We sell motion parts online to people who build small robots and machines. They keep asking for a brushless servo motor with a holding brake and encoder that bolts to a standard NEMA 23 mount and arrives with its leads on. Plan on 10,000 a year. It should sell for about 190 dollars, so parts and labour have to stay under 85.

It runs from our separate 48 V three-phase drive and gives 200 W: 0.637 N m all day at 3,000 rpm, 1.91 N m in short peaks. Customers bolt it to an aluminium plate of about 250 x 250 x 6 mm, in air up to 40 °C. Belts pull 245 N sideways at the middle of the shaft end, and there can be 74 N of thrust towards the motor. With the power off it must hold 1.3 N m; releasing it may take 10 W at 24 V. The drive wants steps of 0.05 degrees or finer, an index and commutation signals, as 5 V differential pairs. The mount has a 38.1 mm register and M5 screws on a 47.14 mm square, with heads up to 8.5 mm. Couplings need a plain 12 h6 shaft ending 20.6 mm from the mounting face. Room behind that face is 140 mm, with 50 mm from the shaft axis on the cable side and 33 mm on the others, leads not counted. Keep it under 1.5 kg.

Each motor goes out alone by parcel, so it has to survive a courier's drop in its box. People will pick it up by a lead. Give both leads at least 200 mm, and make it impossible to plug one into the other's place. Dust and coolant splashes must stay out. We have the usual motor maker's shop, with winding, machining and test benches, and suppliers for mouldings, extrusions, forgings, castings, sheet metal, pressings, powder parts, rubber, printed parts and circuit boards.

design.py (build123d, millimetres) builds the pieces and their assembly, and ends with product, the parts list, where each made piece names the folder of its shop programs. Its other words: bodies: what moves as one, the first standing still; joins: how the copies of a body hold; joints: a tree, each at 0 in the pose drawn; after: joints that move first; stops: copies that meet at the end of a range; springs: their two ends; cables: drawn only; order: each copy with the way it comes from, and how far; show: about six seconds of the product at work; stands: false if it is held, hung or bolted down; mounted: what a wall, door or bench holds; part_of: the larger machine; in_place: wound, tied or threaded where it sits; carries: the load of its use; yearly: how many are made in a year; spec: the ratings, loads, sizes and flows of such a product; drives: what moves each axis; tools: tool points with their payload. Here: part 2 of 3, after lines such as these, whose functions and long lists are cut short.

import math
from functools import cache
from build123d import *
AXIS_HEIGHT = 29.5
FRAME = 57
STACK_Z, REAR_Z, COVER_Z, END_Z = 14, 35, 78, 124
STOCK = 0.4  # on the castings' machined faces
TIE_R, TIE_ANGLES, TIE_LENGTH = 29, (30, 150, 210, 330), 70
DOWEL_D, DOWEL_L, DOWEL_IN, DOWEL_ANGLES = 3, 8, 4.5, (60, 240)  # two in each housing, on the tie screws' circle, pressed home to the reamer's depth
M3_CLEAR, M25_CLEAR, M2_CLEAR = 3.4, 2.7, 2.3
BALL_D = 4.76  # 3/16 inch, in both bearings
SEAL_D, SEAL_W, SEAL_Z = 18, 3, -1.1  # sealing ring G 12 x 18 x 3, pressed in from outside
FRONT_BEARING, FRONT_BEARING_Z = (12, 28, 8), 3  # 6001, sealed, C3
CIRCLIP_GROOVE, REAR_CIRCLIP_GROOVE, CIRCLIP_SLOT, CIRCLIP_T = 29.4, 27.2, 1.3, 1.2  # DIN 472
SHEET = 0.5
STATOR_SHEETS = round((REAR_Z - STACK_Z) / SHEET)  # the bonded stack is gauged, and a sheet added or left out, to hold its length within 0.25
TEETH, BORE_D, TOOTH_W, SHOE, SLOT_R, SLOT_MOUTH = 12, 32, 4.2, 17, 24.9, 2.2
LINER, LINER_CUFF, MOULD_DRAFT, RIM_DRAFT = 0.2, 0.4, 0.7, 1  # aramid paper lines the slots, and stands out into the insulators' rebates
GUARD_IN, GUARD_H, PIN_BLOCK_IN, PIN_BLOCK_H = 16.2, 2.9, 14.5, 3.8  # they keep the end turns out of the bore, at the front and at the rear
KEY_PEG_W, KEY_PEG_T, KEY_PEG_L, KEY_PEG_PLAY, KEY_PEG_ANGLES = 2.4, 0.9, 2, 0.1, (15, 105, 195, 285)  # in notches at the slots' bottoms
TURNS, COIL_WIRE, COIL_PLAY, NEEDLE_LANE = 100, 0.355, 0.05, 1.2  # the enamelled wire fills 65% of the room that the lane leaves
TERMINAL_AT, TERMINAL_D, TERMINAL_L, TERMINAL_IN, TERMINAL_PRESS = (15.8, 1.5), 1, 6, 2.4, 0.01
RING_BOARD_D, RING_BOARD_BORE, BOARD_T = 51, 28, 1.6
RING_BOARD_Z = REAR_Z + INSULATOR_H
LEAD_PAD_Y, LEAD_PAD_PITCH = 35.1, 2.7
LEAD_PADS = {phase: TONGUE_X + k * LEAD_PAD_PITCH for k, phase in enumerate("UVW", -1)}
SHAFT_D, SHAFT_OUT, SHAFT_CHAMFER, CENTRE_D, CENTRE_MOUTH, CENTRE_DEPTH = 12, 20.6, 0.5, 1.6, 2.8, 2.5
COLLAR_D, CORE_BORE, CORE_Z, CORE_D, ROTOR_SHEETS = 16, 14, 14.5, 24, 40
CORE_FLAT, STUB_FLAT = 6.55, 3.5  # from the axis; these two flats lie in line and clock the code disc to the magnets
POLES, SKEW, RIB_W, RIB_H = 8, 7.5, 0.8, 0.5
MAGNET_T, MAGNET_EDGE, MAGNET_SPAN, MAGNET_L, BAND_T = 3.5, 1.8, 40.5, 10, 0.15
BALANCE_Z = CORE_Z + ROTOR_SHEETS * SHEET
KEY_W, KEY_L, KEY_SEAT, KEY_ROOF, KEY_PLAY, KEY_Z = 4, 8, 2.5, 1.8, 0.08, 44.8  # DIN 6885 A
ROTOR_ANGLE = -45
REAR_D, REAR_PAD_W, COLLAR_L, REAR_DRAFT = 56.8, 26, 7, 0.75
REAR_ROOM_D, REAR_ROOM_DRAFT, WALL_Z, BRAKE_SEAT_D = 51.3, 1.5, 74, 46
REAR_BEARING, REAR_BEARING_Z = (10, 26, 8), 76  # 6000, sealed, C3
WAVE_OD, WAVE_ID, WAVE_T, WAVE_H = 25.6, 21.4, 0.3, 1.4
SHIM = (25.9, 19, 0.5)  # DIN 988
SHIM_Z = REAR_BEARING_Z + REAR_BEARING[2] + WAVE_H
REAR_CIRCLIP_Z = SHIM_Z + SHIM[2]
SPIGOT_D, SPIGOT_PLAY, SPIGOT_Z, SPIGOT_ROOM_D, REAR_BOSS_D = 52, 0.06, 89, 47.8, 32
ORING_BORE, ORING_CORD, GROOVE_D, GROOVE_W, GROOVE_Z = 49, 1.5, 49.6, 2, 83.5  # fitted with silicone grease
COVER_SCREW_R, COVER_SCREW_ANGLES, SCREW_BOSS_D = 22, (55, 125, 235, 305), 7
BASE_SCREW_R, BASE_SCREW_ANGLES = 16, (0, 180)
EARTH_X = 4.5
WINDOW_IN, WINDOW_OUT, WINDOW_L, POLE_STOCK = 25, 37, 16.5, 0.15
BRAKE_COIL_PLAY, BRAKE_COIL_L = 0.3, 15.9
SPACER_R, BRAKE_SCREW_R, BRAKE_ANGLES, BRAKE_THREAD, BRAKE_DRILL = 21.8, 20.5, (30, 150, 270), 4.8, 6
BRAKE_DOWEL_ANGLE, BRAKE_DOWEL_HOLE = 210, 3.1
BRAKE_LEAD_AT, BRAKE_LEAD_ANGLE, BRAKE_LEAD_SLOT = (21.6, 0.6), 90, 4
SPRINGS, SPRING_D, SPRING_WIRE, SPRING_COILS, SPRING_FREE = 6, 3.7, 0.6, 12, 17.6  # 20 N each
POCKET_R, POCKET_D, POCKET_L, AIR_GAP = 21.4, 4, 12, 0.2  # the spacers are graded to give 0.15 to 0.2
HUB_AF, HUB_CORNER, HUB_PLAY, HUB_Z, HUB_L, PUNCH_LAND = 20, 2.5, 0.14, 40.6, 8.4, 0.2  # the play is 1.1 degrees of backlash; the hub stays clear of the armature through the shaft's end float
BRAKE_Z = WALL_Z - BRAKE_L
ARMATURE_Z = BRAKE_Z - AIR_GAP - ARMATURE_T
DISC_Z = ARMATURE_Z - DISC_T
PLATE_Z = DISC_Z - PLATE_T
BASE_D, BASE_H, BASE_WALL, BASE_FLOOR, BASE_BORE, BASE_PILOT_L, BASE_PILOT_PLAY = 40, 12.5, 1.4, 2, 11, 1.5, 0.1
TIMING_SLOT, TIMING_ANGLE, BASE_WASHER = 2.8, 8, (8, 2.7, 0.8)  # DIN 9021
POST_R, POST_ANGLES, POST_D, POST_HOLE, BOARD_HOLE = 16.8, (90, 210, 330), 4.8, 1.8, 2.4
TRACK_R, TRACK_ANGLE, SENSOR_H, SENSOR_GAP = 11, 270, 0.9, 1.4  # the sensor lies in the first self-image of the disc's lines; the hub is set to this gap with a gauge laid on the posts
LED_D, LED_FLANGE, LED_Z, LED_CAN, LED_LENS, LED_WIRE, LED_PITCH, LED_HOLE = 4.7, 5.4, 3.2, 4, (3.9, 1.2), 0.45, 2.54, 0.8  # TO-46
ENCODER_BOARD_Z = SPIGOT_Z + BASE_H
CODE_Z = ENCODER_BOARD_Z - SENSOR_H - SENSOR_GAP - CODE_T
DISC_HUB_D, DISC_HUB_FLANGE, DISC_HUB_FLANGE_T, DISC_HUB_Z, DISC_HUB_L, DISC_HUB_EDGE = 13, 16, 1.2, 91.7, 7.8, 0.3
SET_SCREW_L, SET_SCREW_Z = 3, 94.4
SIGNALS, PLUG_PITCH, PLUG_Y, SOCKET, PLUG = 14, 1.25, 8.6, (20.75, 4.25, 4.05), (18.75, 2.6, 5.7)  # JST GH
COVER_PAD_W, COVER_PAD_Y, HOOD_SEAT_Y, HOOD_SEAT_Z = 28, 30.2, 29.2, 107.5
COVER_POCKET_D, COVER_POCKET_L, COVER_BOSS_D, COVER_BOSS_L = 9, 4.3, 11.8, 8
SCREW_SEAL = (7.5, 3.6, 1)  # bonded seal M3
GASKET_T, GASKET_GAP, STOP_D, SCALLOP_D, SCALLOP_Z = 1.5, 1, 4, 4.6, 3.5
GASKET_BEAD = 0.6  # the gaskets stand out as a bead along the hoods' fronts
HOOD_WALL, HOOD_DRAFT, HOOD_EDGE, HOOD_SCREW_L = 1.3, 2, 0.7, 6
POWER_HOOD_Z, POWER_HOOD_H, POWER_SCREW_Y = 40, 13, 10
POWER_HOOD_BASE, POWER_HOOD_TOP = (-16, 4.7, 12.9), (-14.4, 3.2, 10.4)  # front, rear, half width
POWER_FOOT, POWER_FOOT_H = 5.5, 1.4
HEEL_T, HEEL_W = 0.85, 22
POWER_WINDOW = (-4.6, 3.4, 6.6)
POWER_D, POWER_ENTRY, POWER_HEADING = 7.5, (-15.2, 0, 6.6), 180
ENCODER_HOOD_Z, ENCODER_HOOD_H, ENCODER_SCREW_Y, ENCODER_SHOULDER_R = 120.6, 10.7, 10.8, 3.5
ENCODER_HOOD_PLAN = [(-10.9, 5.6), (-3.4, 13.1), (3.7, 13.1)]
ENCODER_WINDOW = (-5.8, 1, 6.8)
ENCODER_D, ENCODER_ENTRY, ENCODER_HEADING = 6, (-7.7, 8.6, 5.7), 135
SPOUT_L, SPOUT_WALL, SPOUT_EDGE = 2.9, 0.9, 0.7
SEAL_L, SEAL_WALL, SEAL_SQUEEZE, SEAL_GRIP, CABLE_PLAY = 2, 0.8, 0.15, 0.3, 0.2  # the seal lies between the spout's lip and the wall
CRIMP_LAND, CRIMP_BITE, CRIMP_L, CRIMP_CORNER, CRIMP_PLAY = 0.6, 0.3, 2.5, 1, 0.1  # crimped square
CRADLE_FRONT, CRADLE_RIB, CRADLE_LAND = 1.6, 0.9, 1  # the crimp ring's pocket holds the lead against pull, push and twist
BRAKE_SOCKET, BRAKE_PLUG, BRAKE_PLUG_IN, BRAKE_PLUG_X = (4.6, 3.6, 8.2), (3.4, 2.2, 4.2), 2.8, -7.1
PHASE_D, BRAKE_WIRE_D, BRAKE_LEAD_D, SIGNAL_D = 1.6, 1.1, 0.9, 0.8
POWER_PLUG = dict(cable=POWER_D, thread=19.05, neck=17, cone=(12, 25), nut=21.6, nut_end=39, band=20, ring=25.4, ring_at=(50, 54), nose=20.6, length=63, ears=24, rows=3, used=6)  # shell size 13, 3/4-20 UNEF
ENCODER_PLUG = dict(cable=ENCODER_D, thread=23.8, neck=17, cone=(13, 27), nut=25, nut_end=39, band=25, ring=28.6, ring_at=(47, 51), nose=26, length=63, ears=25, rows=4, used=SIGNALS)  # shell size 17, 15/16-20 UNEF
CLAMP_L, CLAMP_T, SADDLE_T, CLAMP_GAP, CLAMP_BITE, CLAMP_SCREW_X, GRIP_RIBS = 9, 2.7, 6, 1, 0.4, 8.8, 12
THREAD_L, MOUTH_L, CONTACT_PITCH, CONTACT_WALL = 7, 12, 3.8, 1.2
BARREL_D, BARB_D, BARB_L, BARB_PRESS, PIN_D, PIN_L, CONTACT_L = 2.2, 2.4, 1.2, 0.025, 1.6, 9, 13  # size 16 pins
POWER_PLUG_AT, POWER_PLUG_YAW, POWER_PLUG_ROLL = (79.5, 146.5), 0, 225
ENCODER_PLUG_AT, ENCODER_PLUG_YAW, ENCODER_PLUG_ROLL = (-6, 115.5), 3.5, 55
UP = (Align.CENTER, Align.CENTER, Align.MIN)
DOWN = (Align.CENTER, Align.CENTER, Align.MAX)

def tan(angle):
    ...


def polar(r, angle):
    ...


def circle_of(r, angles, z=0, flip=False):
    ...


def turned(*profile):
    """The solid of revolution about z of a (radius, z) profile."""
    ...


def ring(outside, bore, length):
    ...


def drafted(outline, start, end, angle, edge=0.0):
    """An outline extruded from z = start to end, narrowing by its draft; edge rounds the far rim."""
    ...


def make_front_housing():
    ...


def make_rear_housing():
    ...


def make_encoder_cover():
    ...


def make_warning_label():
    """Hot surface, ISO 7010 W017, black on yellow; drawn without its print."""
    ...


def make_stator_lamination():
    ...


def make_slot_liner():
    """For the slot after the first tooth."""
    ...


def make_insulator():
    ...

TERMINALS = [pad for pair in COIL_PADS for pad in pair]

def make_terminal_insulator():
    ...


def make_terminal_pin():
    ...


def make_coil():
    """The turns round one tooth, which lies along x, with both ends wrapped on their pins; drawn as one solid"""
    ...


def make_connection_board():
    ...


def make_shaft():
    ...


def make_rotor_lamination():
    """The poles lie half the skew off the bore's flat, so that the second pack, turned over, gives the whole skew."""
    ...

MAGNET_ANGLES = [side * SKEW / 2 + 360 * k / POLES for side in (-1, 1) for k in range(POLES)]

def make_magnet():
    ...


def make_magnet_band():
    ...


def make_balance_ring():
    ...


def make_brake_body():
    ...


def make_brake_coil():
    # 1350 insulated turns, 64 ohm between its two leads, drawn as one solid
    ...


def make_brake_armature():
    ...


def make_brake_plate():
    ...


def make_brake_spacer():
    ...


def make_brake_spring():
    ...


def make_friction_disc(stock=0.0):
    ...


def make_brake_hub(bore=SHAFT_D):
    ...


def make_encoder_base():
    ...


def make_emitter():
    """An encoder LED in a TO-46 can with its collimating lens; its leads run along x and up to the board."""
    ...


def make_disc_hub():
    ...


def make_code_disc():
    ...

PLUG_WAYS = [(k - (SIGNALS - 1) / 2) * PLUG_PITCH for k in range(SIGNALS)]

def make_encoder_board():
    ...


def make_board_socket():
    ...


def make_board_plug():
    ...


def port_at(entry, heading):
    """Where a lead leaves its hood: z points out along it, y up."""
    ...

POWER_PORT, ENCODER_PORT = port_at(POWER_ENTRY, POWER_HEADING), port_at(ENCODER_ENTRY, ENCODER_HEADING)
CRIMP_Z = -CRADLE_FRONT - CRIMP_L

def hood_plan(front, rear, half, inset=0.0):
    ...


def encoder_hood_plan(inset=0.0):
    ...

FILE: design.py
def scallops(y, d):
    """Slots round both hood screws, open to the sides."""
    with BuildSketch() as pair:
        with Locations((0, y + 3), (0, -y - 3)):
            SlotCenterToCenter(6, d, rotation=90)
    return pair.sketch


def screw_walls(y):
    """The walls round both scallops, run into the hood's rear wall."""
    width = SCALLOP_D + 1.8
    with BuildSketch() as walls:
        add(scallops(y, width))
        with Locations((0, y), (0, -y)):
            Rectangle(width, SCALLOP_D, align=(Align.MIN, Align.CENTER))
    return walls.sketch


def along_lead(entry, heading, start, end, width):
    """A rectangle in a hood's plan, between two distances out from the lead's entry."""
    with BuildSketch() as plan:
        with Locations(Location(entry[:2], heading) * Pos((start + end) / 2, 0)):
            Rectangle(end - start, width)
    return plan.sketch


def arch(width, entry):
    """A round head about the lead, on flanks that open down to the hood's rim."""
    (x, y), drop = polar(width / 2, MOULD_DRAFT), entry[2] - GASKET_GAP
    foot = x + (drop + y) * tan(MOULD_DRAFT)
    with BuildSketch() as outline:
        with BuildLine():
            ThreePointArc((x, y), (0, width / 2), (-x, y))
            Polyline((-x, y), (-foot, -drop), (foot, -drop), (x, y))
        make_face()
    return outline.sketch


def tunnel(entry, heading, start, end, width, edge=0.0):
    """An arch along the lead, whose ends lean by the draft; edge rounds its outer end."""
    port = port_at(entry, heading)
    with BuildPart() as solid:
        extrude(port * Pos(0, 0, start) * arch(width, entry), amount=end - start, dir=Plane(port).z_dir)
        add(drafted(along_lead(entry, heading, start, end, 2 * width), GASKET_GAP, entry[2] + width, MOULD_DRAFT), mode=Mode.INTERSECT)
        if edge:
            fillet(solid.faces().sort_by(Axis(entry, Plane(port).z_dir))[-1].edges().sort_by(Axis.Z)[1:], edge)
    return solid.part


def spout_width(cable):
    return cable + 2 * (SEAL_WALL + SPOUT_WALL)


def finished_hood(outside, room, height, screw_y, entry, heading, cable):
    """It goes on from above, over the lead with its seal and crimp ring."""
    ceiling, crimp, back = height - HOOD_WALL, cable + 2 * CRIMP_LAND, CRIMP_Z - CRIMP_PLAY
    lean = (ceiling - GASKET_GAP) * tan(MOULD_DRAFT)
    pocket_w = crimp + CRIMP_PLAY + 2 * lean
    cradle = drafted(along_lead(entry, heading, back - CRADLE_RIB - 2 * lean, SPOUT_L, pocket_w + 2 * (CRADLE_RIB + lean)), ceiling, GASKET_GAP, MOULD_DRAFT)
    with BuildPart() as hood:
        add(outside)
        add((room - drafted(screw_walls(screw_y), height, 0, MOULD_DRAFT) - cradle).solids().sort_by(SortBy.VOLUME)[-1], mode=Mode.SUBTRACT)
        add(tunnel(entry, heading, -HOOD_WALL, SPOUT_L, spout_width(cable), SPOUT_EDGE))
        add(drafted(scallops(screw_y, SCALLOP_D + 0.15), height, SCALLOP_Z, MOULD_DRAFT), mode=Mode.SUBTRACT)
        with Locations((0, screw_y), (0, -screw_y)):  # stops limit the gasket's squeeze
            Cylinder(STOP_D / 2, GASKET_GAP, align=UP)
            Cone(M2_CLEAR / 2 + 0.05, M2_CLEAR / 2, SCALLOP_Z, align=UP, mode=Mode.SUBTRACT)
        add(tunnel(entry, heading, CRIMP_Z + 1, SPOUT_L + 1, cable + CABLE_PLAY), mode=Mode.SUBTRACT)
        add(tunnel(entry, heading, -lean / 2, SEAL_L + lean / 2, cable + 2 * SEAL_WALL), mode=Mode.SUBTRACT)
        add(drafted(along_lead(entry, heading, back - lean, lean - CRADLE_FRONT, pocket_w), GASKET_GAP, ceiling, MOULD_DRAFT), mode=Mode.SUBTRACT)
        add(tunnel(entry, heading, back - CRADLE_RIB - 0.5, CRIMP_Z + 1, crimp - 2 * CRADLE_LAND), mode=Mode.SUBTRACT)  # for the cores
    return hood.part


def make_power_hood():
    with BuildPart() as outside:
        loft([Pos(0, 0, GASKET_GAP) * hood_plan(*POWER_HOOD_BASE), Pos(0, 0, POWER_HOOD_H) * hood_plan(*POWER_HOOD_TOP)])
        fillet(outside.edges().group_by(Axis.Z)[-1], HOOD_EDGE)
        add(drafted(hood_plan(POWER_HOOD_BASE[0] - 0.1, POWER_FOOT, POWER_HOOD_BASE[2] + 0.1), GASKET_GAP, GASKET_GAP + POWER_FOOT_H, HOOD_DRAFT))
        with Locations((POWER_FOOT - HEEL_T / 2, 0)):  # the heel stands behind the gasket and takes a lift at the spout
            Box(HEEL_T, HEEL_W, GASKET_GAP, align=UP)
    with BuildPart() as room:
        loft([Pos(0, 0, GASKET_GAP) * hood_plan(*POWER_HOOD_BASE, HOOD_WALL), Pos(0, 0, POWER_HOOD_H - HOOD_WALL) * hood_plan(*POWER_HOOD_TOP, HOOD_WALL - 0.15)])
    return finished_hood(outside.part, room.part, POWER_HOOD_H, POWER_SCREW_Y, POWER_ENTRY, POWER_HEADING, POWER_D)


def make_encoder_hood():
    half = ENCODER_HOOD_PLAN[-1][1] - (ENCODER_HOOD_H - GASKET_GAP - ENCODER_SHOULDER_R) * tan(HOOD_DRAFT)
    with BuildPart() as outside:
        add(drafted(encoder_hood_plan(), GASKET_GAP, ENCODER_HOOD_H, HOOD_DRAFT, edge=HOOD_EDGE))
        with BuildSketch(Plane.YZ):  # the shoulders behind the screws are rounded
            with Locations((0, ENCODER_HOOD_H - ENCODER_SHOULDER_R)):
                Rectangle(3 * half, 2 * ENCODER_SHOULDER_R, align=(Align.CENTER, Align.MIN))
                SlotOverall(2 * half, 2 * ENCODER_SHOULDER_R, mode=Mode.SUBTRACT)
        extrude(amount=2 * ENCODER_SHOULDER_R, mode=Mode.SUBTRACT)
    room = drafted(encoder_hood_plan(HOOD_WALL), GASKET_GAP, ENCODER_HOOD_H - HOOD_WALL, HOOD_DRAFT)
    return finished_hood(outside.part, room, ENCODER_HOOD_H, ENCODER_SCREW_Y, ENCODER_ENTRY, ENCODER_HEADING, ENCODER_D)


def gasket(plan, window, screw_y, entry, heading, cable):
    """Drawn at its free thickness."""
    with BuildPart() as sheet:
        with BuildSketch():
            with Locations((0, 0), (-GASKET_BEAD, 0)):
                add(plan)
            add(along_lead(entry, heading, -HOOD_WALL, SPOUT_L - SPOUT_EDGE / 2, spout_width(cable) - SPOUT_EDGE))
            add(hood_plan(*window), mode=Mode.SUBTRACT)
            add(scallops(screw_y, STOP_D + 0.2), mode=Mode.SUBTRACT)
        extrude(amount=GASKET_T)
    return sheet.part


def make_power_gasket():
    return gasket(hood_plan(POWER_HOOD_BASE[0], POWER_FOOT - HEEL_T - 0.1, POWER_HOOD_BASE[2]), POWER_WINDOW, POWER_SCREW_Y, POWER_ENTRY, POWER_HEADING, POWER_D)


def make_encoder_gasket():
    return gasket(encoder_hood_plan(), ENCODER_WINDOW, ENCODER_SCREW_Y, ENCODER_ENTRY, ENCODER_HEADING, ENCODER_D)


def cable_seal(cable, entry):
    """Drawn free; its foot presses on the gasket."""
    with BuildPart() as seal:
        with BuildSketch():
            add(arch(cable + 2 * (SEAL_WALL + SEAL_SQUEEZE), entry))
            Circle((cable - SEAL_GRIP) / 2, mode=Mode.SUBTRACT)
        extrude(amount=SEAL_L)
    return seal.part


def make_power_cable_seal():
    return cable_seal(POWER_D, POWER_ENTRY)


def make_encoder_cable_seal():
    return cable_seal(ENCODER_D, ENCODER_ENTRY)


def make_crimp_ring(cable):
    with BuildPart() as crimp:
        with BuildSketch():
            RectangleRounded(cable + 2 * CRIMP_LAND, cable + 2 * CRIMP_LAND, CRIMP_CORNER)
            Circle((cable - CRIMP_BITE) / 2, mode=Mode.SUBTRACT)
        extrude(amount=CRIMP_L)
    return crimp.part


def brake_plug_section(play=0.0):
    with BuildSketch() as section:
        Rectangle(BRAKE_PLUG[0] + play, BRAKE_PLUG[1] + play)
        with Locations((0, BRAKE_PLUG[1] / 2)):  # key
            Rectangle(1 + play, 0.6 + play)
    return section.sketch


def make_brake_socket():
    """Its mouth is at z = 0."""
    with BuildPart() as socket:
        Box(*BRAKE_SOCKET, align=DOWN)
        extrude(brake_plug_section(0.1), amount=BRAKE_PLUG_IN, dir=(0, 0, -1), mode=Mode.SUBTRACT)
    return socket.part


def make_brake_plug():
    with BuildPart() as plug:
        extrude(brake_plug_section(), amount=BRAKE_PLUG[2], dir=(0, 0, 1))
    return plug.part


# Connectors


def contact_places(plug):
    grid = [(k - (plug["rows"] - 1) / 2) * CONTACT_PITCH for k in range(plug["rows"])]
    return [(x, y) for y in grid for x in grid]


def make_receptacle(plug):
    start, (ring_from, ring_to), end = plug["nut_end"] - THREAD_L, plug["ring_at"], plug["length"]
    nose, mouth = plug["nose"] / 2, plug["thread"] / 2 - 1.5
    cavity, stop = (BARB_D - BARB_PRESS) / 2, end - MOUTH_L - CONTACT_WALL - start
    with BuildPart() as shell:
        add(turned((0, start), (plug["thread"] / 2, start), (plug["thread"] / 2, plug["nut_end"]), (plug["band"] / 2, plug["nut_end"]), (plug["band"] / 2, ring_from),
                   (nose, ring_to), (nose, end - 0.6), (nose - 0.6, end), (mouth, end), (mouth, end - MOUTH_L), (0, end - MOUTH_L)))
        collar = Pos(0, 0, ring_from) * ring(plug["ring"], plug["thread"] - 1, ring_to - ring_from)
        add(collar.solid().fillet(1, collar.edges().filter_by(GeomType.CIRCLE).group_by(SortBy.RADIUS)[-1]))
        with Locations(*[(0, 0, end - 1.8 - 2.4 * k) for k in range(3)]):  # coupling thread
            add(turned((nose - 0.2, -0.9), (nose + 0.7, -0.3), (nose + 0.7, 0.3), (nose - 0.2, 0.9)))
        with Locations((0, mouth, end)):  # keyway
            Box(2.4, 1.6, MOUTH_L, align=DOWN, mode=Mode.SUBTRACT)
        with Locations(*[(x, y, start) for x, y in contact_places(plug)]):
            add(turned((0, 0), (cavity + 0.1, 0), (cavity + 0.1, stop - 2 * BARB_L), (cavity, stop - 1.5 * BARB_L), (cavity, stop), (PIN_D / 2 + 0.05, stop),
                       (PIN_D / 2 + 0.05, stop + CONTACT_WALL), (0, stop + CONTACT_WALL)), mode=Mode.SUBTRACT)
    return shell.part


def make_backshell(plug):
    (cone_from, cone_to), nut, neck = plug["cone"], plug["nut"] / 2, plug["neck"] / 2
    grip = (plug["cable"] - CLAMP_BITE) / 2
    with BuildPart() as shell:
        add(turned((0, CLAMP_L + 0.3), (neck, CLAMP_L + 0.3), (neck, cone_from), (nut, cone_to), (nut, plug["nut_end"]), (0, plug["nut_end"])))
        with BuildSketch(Plane.XY.offset(cone_to + 1)):
            with PolarLocations(nut, GRIP_RIBS):
                RectangleRounded(1.8, 2.4, 0.7)
        extrude(amount=plug["nut_end"] - cone_to - 2)
        with BuildSketch(Plane.XZ.offset(CLAMP_GAP / 2)):  # the clamp's saddle
            with Locations((0, CLAMP_L / 2)):
                SlotOverall(plug["ears"], CLAMP_L)
        extrude(amount=SADDLE_T)
        with BuildSketch():
            Circle(neck)
            Rectangle(2 * neck, 2 * neck, align=(Align.CENTER, Align.MIN), mode=Mode.SUBTRACT)
            Rectangle(2 * neck, CLAMP_GAP, mode=Mode.SUBTRACT)
        extrude(amount=CLAMP_L + 1)
        add(turned((0, 0), (grip, 0), (grip, CLAMP_L), (neck - 2, cone_from), (plug["thread"] / 2 - 1.2, cone_to),
                   (plug["thread"] / 2, plug["nut_end"] - THREAD_L - 1), (plug["thread"] / 2, plug["nut_end"]), (0, plug["nut_end"])), mode=Mode.SUBTRACT)
        with BuildSketch(Plane.XZ):
            with Locations((CLAMP_SCREW_X, CLAMP_L / 2), (-CLAMP_SCREW_X, CLAMP_L / 2)):
                Circle(1.15)
        extrude(amount=neck, mode=Mode.SUBTRACT)
    return shell.part


def make_clamp_bar(plug):
    with BuildPart() as bar:
        with BuildSketch(Plane.XZ.offset(-CLAMP_GAP / 2)):
            with Locations((0, CLAMP_L / 2)):
                SlotOverall(plug["ears"], CLAMP_L)
                with GridLocations(2 * CLAMP_SCREW_X, 0, 2, 1):
                    Circle(1.55, mode=Mode.SUBTRACT)
        extrude(amount=-CLAMP_T)
        with BuildSketch():
            Ellipse(CLAMP_SCREW_X - 2.6, plug["cable"] / 2 + CLAMP_T)
            Rectangle(plug["ears"], plug["ears"], align=(Align.CENTER, Align.MAX), mode=Mode.SUBTRACT)
            Rectangle(plug["ears"], CLAMP_GAP, mode=Mode.SUBTRACT)
        extrude(amount=CLAMP_L)
        Cylinder((plug["cable"] - CLAMP_BITE) / 2, CLAMP_L, align=UP, mode=Mode.SUBTRACT)
    return bar.part


def make_contact():
    return turned((0, 2), (PIN_D / 2, 2), (PIN_D / 2, 0), (BARREL_D / 2, 0), (BARREL_D / 2, CONTACT_L - BARB_L), (BARB_D / 2, CONTACT_L - BARB_L), (BARB_D / 2, CONTACT_L),
                  (PIN_D / 2, CONTACT_L), (PIN_D / 2, CONTACT_L + PIN_L - 0.6), (0.3, CONTACT_L + PIN_L), (0, CONTACT_L + PIN_L))


# Standard parts


def make_cap_screw(d, length):
    """ISO 4762."""
    head, key = {2.5: (4.5, 2), 3: (5.5, 2.5)}[d]
    with BuildPart() as screw:
        Cylinder(head / 2, d, align=UP)
        chamfer(screw.edges().group_by(Axis.Z)[-1], 0.1 * d)
        Cylinder(d / 2, length, align=DOWN)
        chamfer(screw.edges().group_by(Axis.Z)[0], 0.12 * d)
        with BuildSketch(Plane.XY.offset(d)):
            RegularPolygon(key / 2, 6, major_radius=False)
        extrude(amount=-0.55 * d, mode=Mode.SUBTRACT)
    return screw.part


def make_pan_screw(d, length):
    """ISO 7045, and the thread-forming screws."""
    head, high = {2: (4, 1.6), 2.2: (4.2, 1.8), 2.9: (5.5, 2.4), 3: (5.6, 2.4)}[d]
    with BuildPart() as screw:
        Cylinder(head / 2, high, align=UP)
        fillet(screw.edges().group_by(Axis.Z)[-1], 0.55 * high)
        Cylinder(d / 2, length, align=DOWN)
        chamfer(screw.edges().group_by(Axis.Z)[0], 0.12 * d)
        with BuildSketch(Plane.XY.offset(high)):
            Rectangle(0.55 * head, 0.12 * head)
            Rectangle(0.12 * head, 0.55 * head)
        extrude(amount=-0.6 * high, mode=Mode.SUBTRACT)
    return screw.part


def make_button_screw(length):
    """ISO 7380 M2.5."""
    with BuildPart() as screw:
        with BuildSketch(Plane.XZ):
            with BuildLine():
                Polyline((0.95, 1.4), (0, 1.4), (0, -length), (0.95, -length), (1.25, 0.3 - length), (1.25, 0), (2.35, 0), (2.35, 0.2))
                RadiusArc((2.35, 0.2), (0.95, 1.4), -2.6)
            make_face()
        revolve(axis=Axis.Z)
        with BuildSketch(Plane.XY.offset(1.4)):
            RegularPolygon(0.75, 6, major_radius=False)
        extrude(amount=-0.9, mode=Mode.SUBTRACT)
    return screw.part


def make_set_screw():
    """ISO 4026 M3."""
    with BuildPart() as screw:
        Cylinder(1.5, SET_SCREW_L, align=DOWN)
        chamfer(screw.edges().group_by(Axis.Z)[0], 0.35)
        with BuildSketch():
            RegularPolygon(0.75, 6, major_radius=False)
        extrude(amount=-1.2, mode=Mode.SUBTRACT)
    return screw.part


def make_dowel():
    with BuildPart() as dowel:
        Cylinder(DOWEL_D / 2, DOWEL_L, align=UP)
        chamfer(dowel.edges().filter_by(GeomType.CIRCLE), 0.3)
    return dowel.part


def ball_track(bore, outside, width, play=0.0):
    """The room that the row of balls sweeps."""
    return Pos(0, 0, width / 2) * Torus((bore + outside) / 4, BALL_D / 2 + play, mode=Mode.PRIVATE)


def make_inner_ring(bore, outside, width):
    with BuildPart() as inner:
        add(ring(bore + 5.1, bore, width))
        add(ball_track(bore, outside, width, 0.01), mode=Mode.SUBTRACT)
    return inner.part


def make_outer_ring(bore, outside, width):
    """With the balls and both seals, which lie behind its faces."""
    r, race, seal = outside / 2, outside / 2 - 2, bore / 2 + 2.6
    with BuildPart() as outer:
        add(turned((seal, 0.4), (race, 0.4), (race, 0), (r - 0.3, 0), (r, 0.3), (r, width - 0.3), (r - 0.3, width), (race, width), (race, width - 0.4), (seal, width - 0.4)))
        add(ball_track(bore, outside, width))
    return outer.part


def make_circlip(groove):
    """DIN 472."""
    (lug, back, gap), outer, hole = {CIRCLIP_GROOVE: (4.8, 2.9, 5.4), REAR_CIRCLIP_GROOVE: (4.7, 2.8, 5.3)}[groove], groove / 2, 2
    reach, across = outer - lug + hole, gap / 2 + hole
    turn = math.asin(across / reach)
    with BuildPart() as clip:
        with BuildSketch() as flat:
            Circle(outer + back)
            with Locations((0, -0.2 * back)):
                Circle(outer - 0.8 * back, mode=Mode.SUBTRACT)
            with Locations(Rot(0, 0, math.degrees(turn)) * Pos(-gap / 4, -outer)):
                Rectangle(2 * hole + gap / 2, 2 * lug)
            mirror(about=Plane.YZ)
            Circle(outer, mode=Mode.INTERSECT)
            Rectangle(gap, 2 * outer, align=(Align.CENTER, Align.MAX), mode=Mode.SUBTRACT)
            fillet(flat.vertices(), 0.2 * back)
            with Locations(*[(side * across, -reach * math.cos(turn)) for side in (-1, 1)]):
                Circle(hole / 2, mode=Mode.SUBTRACT)
        extrude(amount=CIRCLIP_T)
    return clip.part


def make_wave_washer():
    wave = (WAVE_H - WAVE_T) / 2
    rims = [Edge.make_spline([(*polar(d / 2, a), wave + wave * polar(1, 3 * a)[0]) for a in range(0, 360, 10)], periodic=True) for d in (WAVE_ID, WAVE_OD)]
    with BuildPart() as washer:
        extrude(Face.make_surface_from_curves(*rims), amount=WAVE_T, dir=(0, 0, 1))
    return washer.part


def make_shaft_seal():
    r, out = SHAFT_D / 2, SEAL_D / 2
    return turned((r + 0.9, 0), (out - 0.2, 0), (out, 0.3), (out, SEAL_W), (out - 0.9, SEAL_W), (out - 0.9, 1), (r + 1.6, 1), (r + 0.7, 2.7), (r, 2.3), (r, 2))


def make_o_ring():
    with BuildPart() as cord:
        Torus((ORING_BORE + ORING_CORD) / 2, ORING_CORD / 2)
    return cord.part


def make_bonded_washer():
    # a steel ring with its rubber lip, as tightened, drawn as one solid
    return ring(*SCREW_SEAL)


def make_shim_ring():
    return ring(*SHIM)


def make_base_washer():
    return ring(*BASE_WASHER)


def make_key():
    with BuildPart() as key:
        with BuildSketch():
            SlotOverall(KEY_L, KEY_W)
        extrude(amount=KEY_W)
        chamfer(key.edges().group_by(Axis.Z)[0] + key.edges().group_by(Axis.Z)[-1], 0.2)
    return key.part


TAG_T, TAG_BEND, TAG_TAIL, TAG_W, TAG_RISE, TAG_HEADING = 0.3, 3, 7, 2.2, 80, 180
TAG_EYE = Location((TAG_BEND, 0, TAG_T / 2), (0, -TAG_RISE, 0)) * Pos(TAG_TAIL - TAG_W / 2, 0, 0)


def make_earth_tag():
    with BuildPart() as tag:
        with BuildSketch():
            Circle(2.1)
            Rectangle(TAG_BEND, TAG_W, align=(Align.MIN, Align.CENTER))
            Circle(1.1, mode=Mode.SUBTRACT)
        extrude(amount=TAG_T)
        with Locations(Location((TAG_BEND, 0, TAG_T / 2), (90, 0, 0))):
            Cylinder(TAG_T / 2, TAG_W)
        with Locations(TAG_EYE):
            Box(TAG_TAIL - TAG_W / 2, TAG_W, TAG_T, align=(Align.MAX, Align.CENTER, Align.CENTER))
            Cylinder(TAG_W / 2, TAG_T)
            Cylinder(0.5, TAG_T, mode=Mode.SUBTRACT)
    return tag.part


# Places

LYING = Plane.YZ.location
MOTOR = Pos(0, 0, AXIS_HEIGHT) * LYING
POWER_HOOD = Pos(POWER_HOOD_Z, 0, AXIS_HEIGHT + FRAME / 2)
ENCODER_HOOD = Pos(ENCODER_HOOD_Z, 0, AXIS_HEIGHT + HOOD_SEAT_Y)
EARTH = POWER_HOOD * Pos(0, EARTH_X, -(POWER_HOOD_Z - REAR_Z + STOCK) * tan(REAR_DRAFT)) * Rot(0, 0, TAG_HEADING)
POWER_END = Pos(*POWER_PLUG_AT, POWER_PLUG["ring"] / 2) * Rot(0, 0, POWER_PLUG_YAW) * LYING * Rot(0, 0, POWER_PLUG_ROLL)
ENCODER_END = Pos(*ENCODER_PLUG_AT, ENCODER_PLUG["ring"] / 2) * Rot(0, 0, ENCODER_PLUG_YAW) * LYING * Rot(0, 0, ENCODER_PLUG_ROLL)
BRAKE_JOINT = POWER_HOOD * port_at((BRAKE_PLUG_X, BRAKE_PLUG[2] / 2 - BRAKE_PLUG_IN / 2 - BRAKE_SOCKET[2] / 2, (GASKET_GAP + GASKET_T + BRAKE_SOCKET[1]) / 2), 270)
CLAMP_SCREWS = [Location((side * CLAMP_SCREW_X, CLAMP_GAP / 2 + CLAMP_T, CLAMP_L / 2), (-90, 0, 0)) for side in (-1, 1)]


def on_axis(z, angle=0.0, flip=False):
    return MOTOR * Pos(0, 0, z) * Rot(0, 0, angle) * Rot(180 * flip, 0, 0)


def on_rotor(z, angle=0.0):
    return on_axis(z, ROTOR_ANGLE + angle)


def round_axis(r, angles, z, flip=False):
    return [MOTOR * place for place in circle_of(r, angles, z, flip)]


def contacts(plug):
    return [Pos(x, y, plug["length"] - MOUTH_L - CONTACT_WALL - CONTACT_L) for x, y in contact_places(plug)[:plug["used"]]]


def way(place, point, heading):
    """A cable's point and heading, given in a piece's coordinates."""
    at = (place * Pos(*point)).position
    return ["frame", list(at), list(((place * Pos(*(Vector(*point) + Vector(*heading)))).position - at).normalized())]


def lead(d, finish, *through):
    return {"d": d, "finish": finish, "through": list(through)}


def loop(points):
    """Points of a lead as it lies, each headed from the one before to the one after."""
    return [way(Pos(), here, Vector(*after) - Vector(*before)) for before, here, after in zip(points, points[1:], points[2:])]


POWER_LOOP = [(21.9, 0, 64.6), (11, 7.5, 64), (9.2, 21.5, 59.4), (10, 35, 50.5), (7.5, 48.5, 41.3), (-1, 60.5, 35), (-13, 69.5, 30), (-22.5, 81, 24), (-26, 96, 21), (-22, 110.5, 19),
              (-12.5, 124.3, 16), (-1, 134.3, 13.8), (13, 141, 11), (29, 145, 10.5), (45, 146, 11), (61, 146.5, 12.3), (78.5, 146.5, 12.7)]
ENCODER_LOOP = [(111, 11, 64.5), (97.5, 24, 62), (82.5, 34, 54.5), (67.5, 39.5, 43.5), (53, 41, 30.5), (38, 39, 18.5), (21.5, 35, 9.5), (3, 32.5, 4.7), (-16.5, 34, 3.1), (-33, 44, 3.1),
                (-43.5, 60.5, 4.5), (-45.5, 79.5, 6), (-39.5, 97, 7), (-25, 110, 10), (-7, 115.5, 14.3)]
PHASE_CORES = {"U": (-2, 0.6, "red"), "V": (-0.6, 1.7, "white"), "W": (1.1, 1.5, "black")}  # across and up in the jacket
EARTH_CORE, BRAKE_CORES, SERVICE_LOOP = (1.9, -0.2), {"yellow": (-0.9, -0.9), "blue": (0.3, -0.9)}, 11
SIGNAL_CORES = sorted([polar(0.6, 45 + 90 * k) for k in range(4)] + [polar(1.5, 9 + 36 * k) for k in range(10)])
SIGNAL_COLOURS = ("red", "black", "blue", "grey", "green", "brown", "yellow", "orange", "white", "violet", "pink", "grey", "green", "white")  # ways 1 to 14: 5 V, ground and six pairs


def power_cores():
    """The phases end on the board's tongue, the brake's pair in its plug, and earth on its tag."""
    def start(across, high):
        return way(POWER_HOOD * POWER_PORT, (-across, high, CRIMP_Z), (0, 0, -1))

    for phase, (across, high, colour) in PHASE_CORES.items():
        yield lead(PHASE_D, f"{colour} plastic", start(across, high), way(MOTOR, (LEAD_PADS[phase], LEAD_PAD_Y, RING_BOARD_Z), (0, 0, 1)))
    for side, (colour, core) in zip((1, -1), BRAKE_CORES.items()):
        x, mouth, bight = side * PLUG_PITCH / 2, BRAKE_PLUG[2] - BRAKE_PLUG_IN, 3.6 - side * 0.6
        yield lead(BRAKE_WIRE_D, f"{colour} plastic", start(*core), way(BRAKE_JOINT, (-x, 2.45, -1), (0, 0, 1)),
                   way(BRAKE_JOINT, (-x, 1.3, mouth + bight), (0, -1, 0)), way(BRAKE_JOINT, (-x, 0, mouth), (0, 0, -1)))
    yield lead(PHASE_D, "green plastic", start(*EARTH_CORE), way(EARTH * TAG_EYE, (0, 0, -TAG_T / 2), (0, 0, 1)))


def brake_leads():
    """The coil's start and finish leave through the slot in the magnet body, pass both plates, and rise behind the tongue and round it to their socket."""
    place, (r, pitch) = on_axis(0, BRAKE_LEAD_ANGLE), BRAKE_LEAD_AT
    coil, behind = WINDOW_OUT / 2 - BRAKE_COIL_PLAY, RING_BOARD_Z + BOARD_T + 0.7 - POWER_HOOD_Z
    for side, z, high, colour in ((-1, BRAKE_Z + 4, 2.7, "blue"), (1, BRAKE_Z + 12, 3.8, "yellow")):
        yield lead(BRAKE_LEAD_D, f"{colour} plastic", way(place, (coil, side * pitch, z), (1, 0, 0)), way(place, (r, side * pitch, z + coil - r), (0, 0, -1)), way(place, (r, side * pitch, DISC_Z), (0, 0, -1)),
                   way(place, (r + 4.2, side * pitch, POWER_HOOD_Z + behind), (1, 0, 0)), way(POWER_HOOD, (behind, -side * pitch, 0), (0, 0, 1)), way(POWER_HOOD, (behind, 3.2, high), (0, 1, 0)),
                   way(POWER_HOOD, (-1.5, 6.2, high), (-1, 0, 0)), way(BRAKE_JOINT, (2 - side * pitch, high - 3.2, -BRAKE_SOCKET[2] - 3.3), (-1, 0, 0)),
                   way(BRAKE_JOINT, (-side * PLUG_PITCH / 2, 0, -BRAKE_SOCKET[2]), (0, 0, 1)))

def signal_cores():
    """They hang in a loop, long enough to draw the cover off and reach the plug."""
    port, bend, mouth = ENCODER_HOOD * ENCODER_PORT, 3.8, ENCODER_BOARD_Z + BOARD_T + PLUG[2] + 1
    inward, up = Vector(*way(port, (0, 0, 0), (0, 0, -1))[2]), Vector(0, 0, 1)
    start, aside = Vector(*way(port, (0, 0, CRIMP_Z), (0, 0, 1))[1]), inward.cross(up)
    for (across, high), x, colour in zip(reversed(SIGNAL_CORES), PLUG_WAYS, SIGNAL_COLOURS):
        first = start + aside * across + up * high
        low = start + aside * across + inward * (bend + high) - up * bend
        yield lead(SIGNAL_D, f"{colour} plastic", way(Pos(), first, inward), way(Pos(), low, -up), way(Pos(), low - up * 5, -up),
                   way(MOTOR, (x / 2, -SERVICE_LOOP, mouth + 10), (0, -1, 0)), way(MOTOR, (x / 2, -SERVICE_LOOP - 3.5, mouth + 6.5), (0, 0, -1)),
                   way(MOTOR, (x / 2, -SERVICE_LOOP, mouth + 3), (0, 1, 0)), way(MOTOR, (x, PLUG_Y - 3, mouth + 3), (0, 1, 0)),
                   way(MOTOR, (x, PLUG_Y, mouth - 0.5), (0, 0, -1)))


def connector_cores(end, plug, sizes):
    """From the jacket's end behind the clamp to each contact's crimp."""
    spread = (plug["cable"] - 2.6) / ((plug["rows"] - 1) * CONTACT_PITCH * math.sqrt(2))
    for place, d in zip(contacts(plug), sizes):
        x, y, z = place.position
        yield lead(d, "grey plastic", way(end, (x * spread, y * spread, CLAMP_L + 3), (0, 0, 1)), way(end, (x, y, plug["nut_end"] - THREAD_L - 1), (0, 0, 1)), way(end, (x, y, z + 2), (0, 0, 1)))


def jacket(d, finish, port, points, end):
    return lead(d, finish, way(port, (0, 0, CRIMP_Z), (0, 0, 1)), way(port, (0, 0, SPOUT_L), (0, 0, 1)), *loop(points), way(end, (0, 0, -1), (0, 0, 1)), way(end, (0, 0, CLAMP_L + 3), (0, 0, 1)))


if __name__ == "__main__":
    stator_sheet, rotor_sheet, liner, coil, magnet = make_stator_lamination(), make_rotor_lamination(), make_slot_liner(), make_coil(), make_magnet()
    spacer, spring, dowel, contact, terminal = make_brake_spacer(), make_brake_spring(), make_dowel(), make_contact(), make_terminal_pin()
    tie_screw, plate_screw, brake_screw = make_cap_screw(3, TIE_LENGTH), make_button_screw(12), make_cap_screw(2.5, 8)
    cover_screw, screw_seal, base_screw, base_washer = make_cap_screw(3, 40), make_bonded_washer(), make_cap_screw(2.5, 8), make_base_washer()
    board_screw, hood_screw, clamp_screw = make_pan_screw(2.2, 6.5), make_pan_screw(2, HOOD_SCREW_L), make_pan_screw(2.9, 9.5)
    dowel_places = [*round_axis(TIE_R, DOWEL_ANGLES, STACK_Z - DOWEL_IN), *round_axis(TIE_R, DOWEL_ANGLES, REAR_Z + DOWEL_IN - DOWEL_L),
                    *round_axis(BRAKE_SCREW_R, [BRAKE_DOWEL_ANGLE], WALL_Z - DOWEL_IN)]
    rotor_places = [on_rotor(CORE_Z + k * SHEET) * (Location((0, 0, SHEET), (0, 180, 0)) if 2 * k >= ROTOR_SHEETS else Pos()) for k in range(ROTOR_SHEETS)]
    assembly = Compound(children=[
        on_axis(0) * make_front_housing(),  # Front housing-1
        on_axis(SEAL_Z) * make_shaft_seal(),  # Shaft seal-1
        on_axis(FRONT_BEARING_Z) * make_outer_ring(*FRONT_BEARING),  # Front bearing outer ring-1
        on_axis(FRONT_BEARING_Z) * make_inner_ring(*FRONT_BEARING),  # Front bearing inner ring-1
        on_axis(FRONT_BEARING_Z + FRONT_BEARING[2]) * make_circlip(CIRCLIP_GROOVE),  # Circlip-1
        *[place * dowel for place in dowel_places],  # Dowel
        *[on_axis(STACK_Z + k * SHEET) * stator_sheet for k in range(STATOR_SHEETS)],  # Stator lamination
        *[on_axis(STACK_Z - LINER_CUFF, 360 * k / TEETH) * liner for k in range(TEETH)],  # Slot liner
        on_axis(STACK_Z, 2 * KEY_PEG_ANGLES[0], flip=True) * make_insulator(),  # Insulator-1
        on_axis(REAR_Z) * make_terminal_insulator(),  # Terminal insulator-1
        *[on_axis(REAR_Z + PIN_BLOCK_H - TERMINAL_IN) * Pos(*at) * terminal for at in TERMINALS],  # Terminal pin
        *[on_axis((STACK_Z + REAR_Z) / 2, 360 * k / TEETH) * coil for k in range(TEETH)],  # Coil
        on_axis(RING_BOARD_Z) * make_connection_board(),  # Connection board-1
        on_rotor(0) * make_shaft(),  # Shaft-1
        *[place * rotor_sheet for place in rotor_places],  # Rotor lamination
        *[on_rotor(CORE_Z + k // POLES * MAGNET_L, angle) * magnet for k, angle in enumerate(MAGNET_ANGLES)],  # Magnet
        on_axis(CORE_Z) * make_magnet_band(),  # Magnet band-1
        on_axis(BALANCE_Z) * make_balance_ring(),  # Balance ring-1
        on_rotor(KEY_Z) * Plane((0, SHAFT_D / 2 - KEY_SEAT, 0), x_dir=(0, 0, 1), z_dir=(0, 1, 0)).location * make_key(),  # Key-1
        on_rotor(HUB_Z) * make_brake_hub(),  # Brake hub-1
        on_rotor(DISC_Z) * make_friction_disc(),  # Friction disc-1
        on_axis(BRAKE_Z) * make_brake_body(),  # Brake body-1
        on_axis(BRAKE_Z + WINDOW_L - BRAKE_COIL_L) * make_brake_coil(),  # Brake coil-1
        on_axis(ARMATURE_Z) * make_brake_armature(),  # Brake armature-1
        on_axis(PLATE_Z) * make_brake_plate(),  # Brake plate-1
        *[place * spring for place in round_axis(POCKET_R, range(0, 360, 360 // SPRINGS), BRAKE_Z - AIR_GAP)],  # Brake spring
        *[place * spacer for place in round_axis(SPACER_R, BRAKE_ANGLES, DISC_Z)],  # Brake spacer
        *[place * plate_screw for place in round_axis(SPACER_R, BRAKE_ANGLES, PLATE_Z, flip=True)],  # Plate screw
        on_axis(REAR_BEARING_Z) * make_outer_ring(*REAR_BEARING),  # Rear bearing outer ring-1
        on_axis(REAR_BEARING_Z) * make_inner_ring(*REAR_BEARING),  # Rear bearing inner ring-1
        on_axis(REAR_BEARING_Z + REAR_BEARING[2]) * make_wave_washer(),  # Wave washer-1
        on_axis(SHIM_Z) * make_shim_ring(),  # Shim ring-1
        on_axis(REAR_CIRCLIP_Z) * make_circlip(REAR_CIRCLIP_GROOVE),  # Rear circlip-1
        on_axis(REAR_Z) * make_rear_housing(),  # Rear housing-1
        *[place * brake_screw for place in round_axis(BRAKE_SCREW_R, BRAKE_ANGLES, COVER_Z)],  # Brake screw
        *[place * tie_screw for place in round_axis(TIE_R, TIE_ANGLES, COVER_Z)],  # Tie screw
        on_axis(SPIGOT_Z) * make_encoder_base(),  # Encoder base-1
        *[place * base_washer for place in round_axis(BASE_SCREW_R, BASE_SCREW_ANGLES, SPIGOT_Z + BASE_FLOOR)],  # Base washer
        *[place * base_screw for place in round_axis(BASE_SCREW_R, BASE_SCREW_ANGLES, SPIGOT_Z + BASE_FLOOR + BASE_WASHER[2])],  # Base screw
        on_axis(SPIGOT_Z + LED_Z, TRACK_ANGLE) * Pos(TRACK_R, 0) * make_emitter(),  # Emitter-1
        on_rotor(DISC_HUB_Z) * make_disc_hub(),  # Disc hub-1
        on_rotor(CODE_Z) * make_code_disc(),  # Code disc-1
        on_rotor(SET_SCREW_Z) * Location((0, STUB_FLAT + SET_SCREW_L, 0), (-90, 0, 0)) * make_set_screw(),  # Hub screw-1
        on_axis(ENCODER_BOARD_Z) * make_encoder_board(),  # Encoder board-1
        *[place * board_screw for place in round_axis(POST_R, POST_ANGLES, ENCODER_BOARD_Z + BOARD_T)],  # Board screw
        on_axis(ENCODER_BOARD_Z + BOARD_T) * Pos(0, PLUG_Y) * make_board_socket(),  # Board socket-1
        on_axis(ENCODER_BOARD_Z + BOARD_T + 1) * Pos(0, PLUG_Y) * make_board_plug(),  # Board plug-1
        on_axis(GROOVE_Z + GROOVE_W / 2) * make_o_ring(),  # Cover O-ring-1
        on_axis(COVER_Z) * make_encoder_cover(),  # Encoder cover-1
        on_axis(END_Z) * make_warning_label(),  # Warning label-1
        *[place * screw_seal for place in round_axis(COVER_SCREW_R, COVER_SCREW_ANGLES, END_Z - COVER_POCKET_L)],  # Bonded washer
        *[place * cover_screw for place in round_axis(COVER_SCREW_R, COVER_SCREW_ANGLES, END_Z - COVER_POCKET_L + SCREW_SEAL[2])],  # Cover screw
        EARTH * make_earth_tag(),  # Earth tag-1
        EARTH * Pos(0, 0, TAG_T) * make_pan_screw(2, 3),  # Earth screw-1
        POWER_HOOD * Pos(0, 0, (GASKET_GAP - GASKET_T) / 2) * make_power_gasket(),  # Power gasket-1
        BRAKE_JOINT * make_brake_socket(),  # Brake socket-1
        BRAKE_JOINT * Pos(0, 0, -BRAKE_PLUG_IN) * make_brake_plug(),  # Brake plug-1
        POWER_HOOD * make_power_hood(),  # Power hood-1
        POWER_HOOD * POWER_PORT * make_power_cable_seal(),  # Power cable seal-1
        POWER_HOOD * POWER_PORT * Pos(0, 0, CRIMP_Z) * make_crimp_ring(POWER_D),  # Power crimp ring-1
        ENCODER_HOOD * Pos(0, 0, (GASKET_GAP - GASKET_T) / 2) * make_encoder_gasket(),  # Encoder gasket-1
        ENCODER_HOOD * make_encoder_hood(),  # Encoder hood-1
        ENCODER_HOOD * ENCODER_PORT * make_encoder_cable_seal(),  # Encoder cable seal-1
        ENCODER_HOOD * ENCODER_PORT * Pos(0, 0, CRIMP_Z) * make_crimp_ring(ENCODER_D),  # Encoder crimp ring-1
        *[hood * Pos(0, side * y, SCALLOP_Z) * hood_screw for hood, y in ((POWER_HOOD, POWER_SCREW_Y), (ENCODER_HOOD, ENCODER_SCREW_Y)) for side in (-1, 1)],  # Hood screw
        POWER_END * make_receptacle(POWER_PLUG),  # Power receptacle-1
        POWER_END * make_backshell(POWER_PLUG),  # Power backshell-1
        POWER_END * make_clamp_bar(POWER_PLUG),  # Power clamp bar-1
        ENCODER_END * make_receptacle(ENCODER_PLUG),  # Encoder receptacle-1
        ENCODER_END * make_backshell(ENCODER_PLUG),  # Encoder backshell-1
        ENCODER_END * make_clamp_bar(ENCODER_PLUG),  # Encoder clamp bar-1
        *[end * place * clamp_screw for end in (POWER_END, ENCODER_END) for place in CLAMP_SCREWS],  # Clamp screw
        *[POWER_END * place * contact for place in contacts(POWER_PLUG)],  # Power contact
        *[ENCODER_END * place * contact for place in contacts(ENCODER_PLUG)],  # Signal contact
    ])


def copies(piece, count, first=1):
    return [f"{piece}-{k}" for k in range(first, first + count)]


def put(what, way, travel):
    return {"put": [what] if isinstance(what, str) else what, "from": list(way), "travel": travel}


def made(folder, material, finish, **more):
    return {"folder": folder, "material": material, "finish": finish, **more}


def bought(name, material, finish, grams, **more):
    return {"bought": name, "material": material, "finish": finish, "grams": grams, **more}


def bearing(size):
    return {"bought": f"BEARING {size}", "seals": "2RS", "clearance": "C3"}


def connector(name, plug, size, grams):
    thread = {"d": plug["thread"], "pitch": 1.27, "from": [0, 0, plug["nut_end"] - THREAD_L], "to": [0, 0, plug["nut_end"]]}
    return {f"{name} receptacle": bought(f"free-hanging CPC receptacle, {size}", "PA6-GF30", "glossy black plastic", grams, threads=[{"male": True, **thread}]),
            f"{name} backshell": bought(f"CPC backshell, {size}", "PA6-GF30", "glossy black plastic", 6, threads=[{"male": False, **thread}]),
            f"{name} clamp bar": bought(f"CPC cable clamp bar, {size}", "PA6-GF30", "glossy black plastic", 1)}


def connector_steps(name, end, pins, screws):
    back, side = way(end, (0, 0, 0), (0, 0, -1))[2], way(end, (0, 0, 0), (0, 1, 0))[2]
    return [{"group": f"{name} connector", "steps": [{"put": [f"{name} receptacle-1"]}, put(pins, back, 30), put(f"{name} backshell-1", back, 15), put(f"{name} clamp bar-1", side, 15), put(screws, side, 15)]},
            put(f"@{name} connector", TOP, 30)]


def hood_steps(name, screws):
    return [{"group": f"{name} outlet", "steps": [{"put": [f"{name} hood-1"]}, put([f"{name} cable seal-1", f"{name} crimp ring-1"], (0, 0, -1), 12)]},
            put(f"@{name} outlet", TOP, 15), put(screws, TOP, 15)]


def pack_steps(name, sheets):
    return [{"group": name, "steps": [{"put": [sheets[0]]}, *[put(sheet, REAR, 5) for sheet in sheets[1:]]]}, put(f"@{name}", REAR, 90)]


def outward(angle):
    """Away from the axis, at an angle of the rotor."""
    return way(on_rotor(0, angle), (0, 0, 0), (1, 0, 0))[2]


FRONT, REAR, TOP = (-1, 0, 0), (1, 0, 0), (0, 0, 1)
STATOR, CORE = copies("Stator lamination", STATOR_SHEETS), copies("Rotor lamination", ROTOR_SHEETS)
PACKS = CORE[:ROTOR_SHEETS // 2], CORE[ROTOR_SHEETS // 2:]
COILS, LINERS, TERMINAL_PINS, MAGNETS = copies("Coil", TEETH), copies("Slot liner", TEETH), copies("Terminal pin", 2 * TEETH), copies("Magnet", 2 * POLES)
POWER_PINS, SIGNAL_PINS = copies("Power contact", POWER_PLUG["used"]), copies("Signal contact", SIGNALS)
SPRING_PLACES = [polar(POCKET_R, 360 * k / SPRINGS) for k in range(SPRINGS)]
RATED_TORQUE, PEAK_TORQUE, RADIAL_LOAD, AXIAL_LOAD = 0.637, 1.91, 245, 74
SHAFT_MIDDLE = [-SHAFT_OUT / 2, 0, AXIS_HEIGHT]

product = {
    "name": "Brushless DC servo motor, 200 W, with brake and encoder",
    "yearly": 10000,
    "part_of": "servo axis of a robot or machine",
    "stands": False,
    "mounted": ["Front housing-1"],
    "pieces": {
        "Front housing": made("front_housing", "aluminium A380", "aluminium"),
        "Rear housing": made("rear_housing", "aluminium A380", "cast aluminium"),
        "Encoder cover": made("encoder_cover", "aluminium A380", "cast aluminium"),
        "Stator lamination": made("stator_lamination", "electrical steel M400-50A", "black paint"),  # only the bonded stack's outside is painted
        "Insulator": made("insulator", "PPS-GF40", "#c9b48a plastic"),
        "Terminal insulator": made("terminal_insulator", "PPS-GF40", "#c9b48a plastic"),
        "Connection board": made("connection_board", "FR4", "green"),
        "Shaft": made("shaft", "steel C45", "bright steel"),
        "Rotor lamination": made("rotor_lamination", "electrical steel M400-50A", "steel"),
        "Balance ring": made("balance_ring", "brass C360", "brass"),
        "Brake body": made("brake_body", "sintered steel", "steel"),  # soft-magnetic: plain iron powder without carbon
        "Brake armature": made("brake_armature", "steel DC01", "steel"),
        "Brake plate": made("brake_plate", "steel DC01", "steel"),
        "Brake spacer": made("brake_spacer", "stainless steel 303", "stainless steel"),
        "Brake spring": made("brake_spring", "spring steel", "bright steel"),
        "Friction disc": made("friction_disc", "bakelite", "#4a3b2c plastic"),  # a phenolic holding-brake lining, static friction 0.35 to 0.45 on dry ground steel
        "Brake hub": made("brake_hub", "sintered steel", "steel"),
        "Encoder base": made("encoder_base", "PPS-GF40", "black plastic"),
        "Disc hub": made("disc_hub", "aluminium 6061-T6", "aluminium"),
        "Encoder board": made("encoder_board", "FR4", "green"),
        "Power hood": made("power_hood", "PA6-GF30 V0", "#1c1c20 plastic"),
        "Encoder hood": made("encoder_hood", "PA6-GF30 V0", "#1c1c20 plastic"),
        "Power gasket": made("power_gasket", "foam", "black foam"),  # closed-cell EPDM
        "Encoder gasket": made("encoder_gasket", "foam", "black foam"),
        "Power cable seal": made("power_cable_seal", "rubber NBR", "black rubber"),
        "Encoder cable seal": made("encoder_cable_seal", "rubber NBR", "black rubber"),
        "Coil": bought(f"enamelled copper wire {COIL_WIRE}, class H, {TURNS} turns, 1.12 ohm", "copper", "copper", 5.7),
        "Slot liner": bought("aramid slot insulation paper 0.2, class H, cut and creased", "aramid paper", "#e6dcc0 plastic", 0.11),
        "Terminal pin": bought("knurled terminal pin 1 x 6", "brass, tinned", "tinned", 0.04),
        "Brake coil": bought("self-bonding enamelled copper wire 0.212, 1350 turns, 24 V 9 W", "copper", "copper", 42),
        "Magnet": bought("NdFeB N42SH arc magnet 10 x 9.6 x 3.5, nickel plated", "neodymium", "nickel", 2.1),
        "Magnet band": bought("glass-fibre banding tape with epoxy, 20 wide", "glass fibre", "#c9b878 plastic", 0.55),
        "Front bearing outer ring": bearing(6001),
        "Front bearing inner ring": bearing(6001),
        "Rear bearing outer ring": bearing(6000),
        "Rear bearing inner ring": bearing(6000),
        "Shaft seal": bought("rotary shaft seal G 12 x 18 x 3, nbr", "rubber", "#20242e rubber", 0.8),
        "Circlip": bought("bore circlip DIN 472 28 x 1.2, groove 29.4 x 1.3", "spring steel", "blackened spring steel", 1.8),
        "Rear circlip": bought("bore circlip DIN 472 26 x 1.2, groove 27.2 x 1.3", "spring steel", "blackened spring steel", 1.6),
        "Shim ring": bought("shim ring DIN 988 19 x 26 x 0.5", "steel", "bright steel", 0.95),
        "Wave washer": bought("wave spring washer for bearing 6000, 25.6 x 21.4 x 0.3, 2.4 free, 40 N at 1.4", "spring steel", "bright steel", 0.37, flexible=True),
        "Key": bought("parallel key DIN6885 A 4 x 4 x 8, steel C45", "steel C45", "bright steel", 0.9),
        "Dowel": {"bought": f"ISO2338 {DOWEL_D}x{DOWEL_L}"},
        "Cover O-ring": {"bought": f"ORING {ORING_BORE}x{ORING_CORD}"},
        "Tie screw": {"bought": f"ISO4762 M3x{TIE_LENGTH}"},
        "Plate screw": {"bought": "ISO7380 M2.5x12"},
        "Brake screw": {"bought": "ISO4762 M2.5x8"},
        "Cover screw": {"bought": "ISO4762 M3x40"},
        "Warning label": bought("self-adhesive hot-surface label ISO 7010 W017, 25 mm triangle, laminated polyester, to 120 C", "polyester", "#f7c600 plastic", 0.07),
        "Bonded washer": bought("bonded seal M3, 3.6 x 7.5 x 1, nitrile", "steel with NBR", "zinc steel", 0.2),
        "Base screw": {"bought": "ISO4762 M2.5x8"},
        "Base washer": bought("large washer DIN 9021 2.7 x 8 x 0.8, captive on its screw", "steel", "zinc steel", 0.28),
        "Hub screw": {"bought": f"ISO4026 M3x{SET_SCREW_L}"},
        "Board screw": {"bought": "TAPPING 2.2x6.5"},
        "Hood screw": {"bought": f"ISO7045 M2x{HOOD_SCREW_L}"},
        "Earth screw": {"bought": "ISO7045 M2x3"},
        "Clamp screw": {"bought": "TAPPING 2.9x9.5"},
        "Earth tag": bought("shakeproof solder tag M2, tail bent up", "brass, tinned", "tinned", 0.06),
        "Emitter": bought("point-source encoder LED, TO-46 with collimating lens, 850 nm, 20 mA, to 125 C, formed leads", "steel and glass", "nickel", 0.3),  # its beam spreads by 0.7 degrees
        "Code disc": bought("glass code disc 26 x 10 x 1, 2000 lines, index and 8-pole commutation tracks", "glass", "clear", 1.1),  # its chrome side faces the sensor
        "Board socket": bought("JST GH header BM14B-GHS-TBT, 1 A", "PA9T", "#eee8d8 plastic", 0.4),
        "Board plug": bought("JST GH plug GHR-14V-S with crimp contacts, 1 A", "PBT", "white plastic", 0.4),
        "Brake socket": bought("keyed wire-to-wire socket, 2 ways at 1.25, with crimp contacts, 1 A", "PA66", "#eee8d8 plastic", 0.12),
        "Brake plug": bought("keyed wire-to-wire plug, 2 ways at 1.25, with crimp contacts, 1 A", "PA66", "white plastic", 0.05),
        "Power crimp ring": bought("crimp ferrule for 7.5 mm cable, crimped square", "brass, tinned", "tinned", 0.7),
        "Encoder crimp ring": bought("crimp ferrule for 6 mm cable, crimped square", "brass, tinned", "tinned", 0.55),
        "Power contact": bought("high-current crimp pin contact size 16, 23 A", "copper alloy", "gold", 0.5),
        "Signal contact": bought("crimp pin contact size 16, 13 A", "brass", "gold", 0.5),
        **connector("Power", POWER_PLUG, "shell size 13, 9 ways", 9),
        **connector("Encoder", ENCODER_PLUG, "shell size 17, 16 ways", 14),
    },
    "bodies": {
        "frame": ["Front housing-1"],
        "rotor": ["Shaft-1", *CORE, *MAGNETS, "Magnet band-1", "Balance ring-1", "Key-1", "Brake hub-1", "Front bearing inner ring-1", "Rear bearing inner ring-1",
                  "Disc hub-1", "Code disc-1", "Hub screw-1",
                  "Friction disc-1"],  # the disc turns with its hub, and floats along it by the air gap
        "armature": ["Brake armature-1"],
    },
    # Screws in metal are set with medium thread-locker, and the stack's two joint faces with sealant; the crimp rings grip the leads' jackets
    "joins": [
        ["Shaft seal-1", "Front housing-1", "press"], ["Front bearing outer ring-1", "Front housing-1", "press"], ["Circlip-1", "Front housing-1", "snap"],
        ["Rear circlip-1", "Rear housing-1", "snap"],
        *[[dowel, seat, "press"] for dowel, seat in zip(copies("Dowel", 5), ["Front housing-1"] * 2 + ["Rear housing-1"] * 2 + ["Brake body-1"])],
        *[[sheet, after, "glue"] for stack in (STATOR, *PACKS) for sheet, after in zip(stack, stack[1:])],  # bonding varnish
        ["Insulator-1", STATOR[0], "glue"], ["Terminal insulator-1", STATOR[-1], "glue"],
        *[[liner, STATOR[STATOR_SHEETS // 2], "glue"] for liner in LINERS], *[[coil, "Terminal insulator-1", "glue"] for coil in COILS],  # impregnating varnish
        *[join for k, pin in enumerate(TERMINAL_PINS) for join in ([pin, "Terminal insulator-1", "press"], [COILS[k // 2], pin, "solder"], [pin, "Connection board-1", "solder"])],
        *[[sheet, "Shaft-1", "glue"] for sheet in CORE[:-2]],  # retaining compound; the flat carries the torque
        *[[magnet, CORE[ROTOR_SHEETS // 4 + k // POLES * ROTOR_SHEETS // 2], "glue"] for k, magnet in enumerate(MAGNETS)],  # each is bonded to all twenty sheets under it
        ["Magnet band-1", MAGNETS[0], "glue"],  # it is cured onto all sixteen
        ["Balance ring-1", "Shaft-1", "press"],
        ["Brake hub-1", "Shaft-1", "glue"],  # retaining compound; the key carries the torque
        ["Front bearing inner ring-1", "Shaft-1", "press"], ["Rear bearing inner ring-1", "Shaft-1", "press"],
        ["Brake coil-1", "Brake body-1", "glue"],  # potted
        ["Code disc-1", "Disc hub-1", "glue"], ["Emitter-1", "Encoder base-1", "glue"], ["Emitter-1", "Encoder board-1", "solder"],
        ["Board socket-1", "Encoder board-1", "solder"],
        ["Warning label-1", "Encoder cover-1", "glue"],  # self-adhesive
        ["Board plug-1", "Board socket-1", "press"], ["Brake plug-1", "Brake socket-1", "press"],  # their contacts grip and their latches click in
        ["Brake socket-1", "Power gasket-1", "glue"],  # a dab of silicone
        ["Power cable seal-1", "Power hood-1", "press"], ["Encoder cable seal-1", "Encoder hood-1", "press"],
        *[[pin, "Power receptacle-1", "press"] for pin in POWER_PINS], *[[pin, "Encoder receptacle-1", "press"] for pin in SIGNAL_PINS],
    ],
    "joints": [
        # The springs press with 120 N and hold 1.5 to 1.9 N m; the coil, at 115 C and 21.6 V, pulls 210 N across the new gap and 135 N across 0.3,
        # and releases up to 0.32; it stands among no drives
        {"name": "brake", "type": "slide", "on": "frame", "moves": "armature", "at": [ARMATURE_Z, 0, AXIS_HEIGHT], "axis": REAR, "range": [0, AIR_GAP]},
        {"name": "shaft", "type": "hinge", "on": "frame", "moves": "rotor", "at": [FRONT_BEARING_Z, 0, AXIS_HEIGHT], "axis": REAR, "after": {"brake": AIR_GAP}},
    ],
    "stops": [{"joint": "brake", "at": 0, "between": ["Brake armature-1", "Friction disc-1"]}, {"joint": "brake", "at": AIR_GAP, "between": ["Brake armature-1", "Brake body-1"]}],
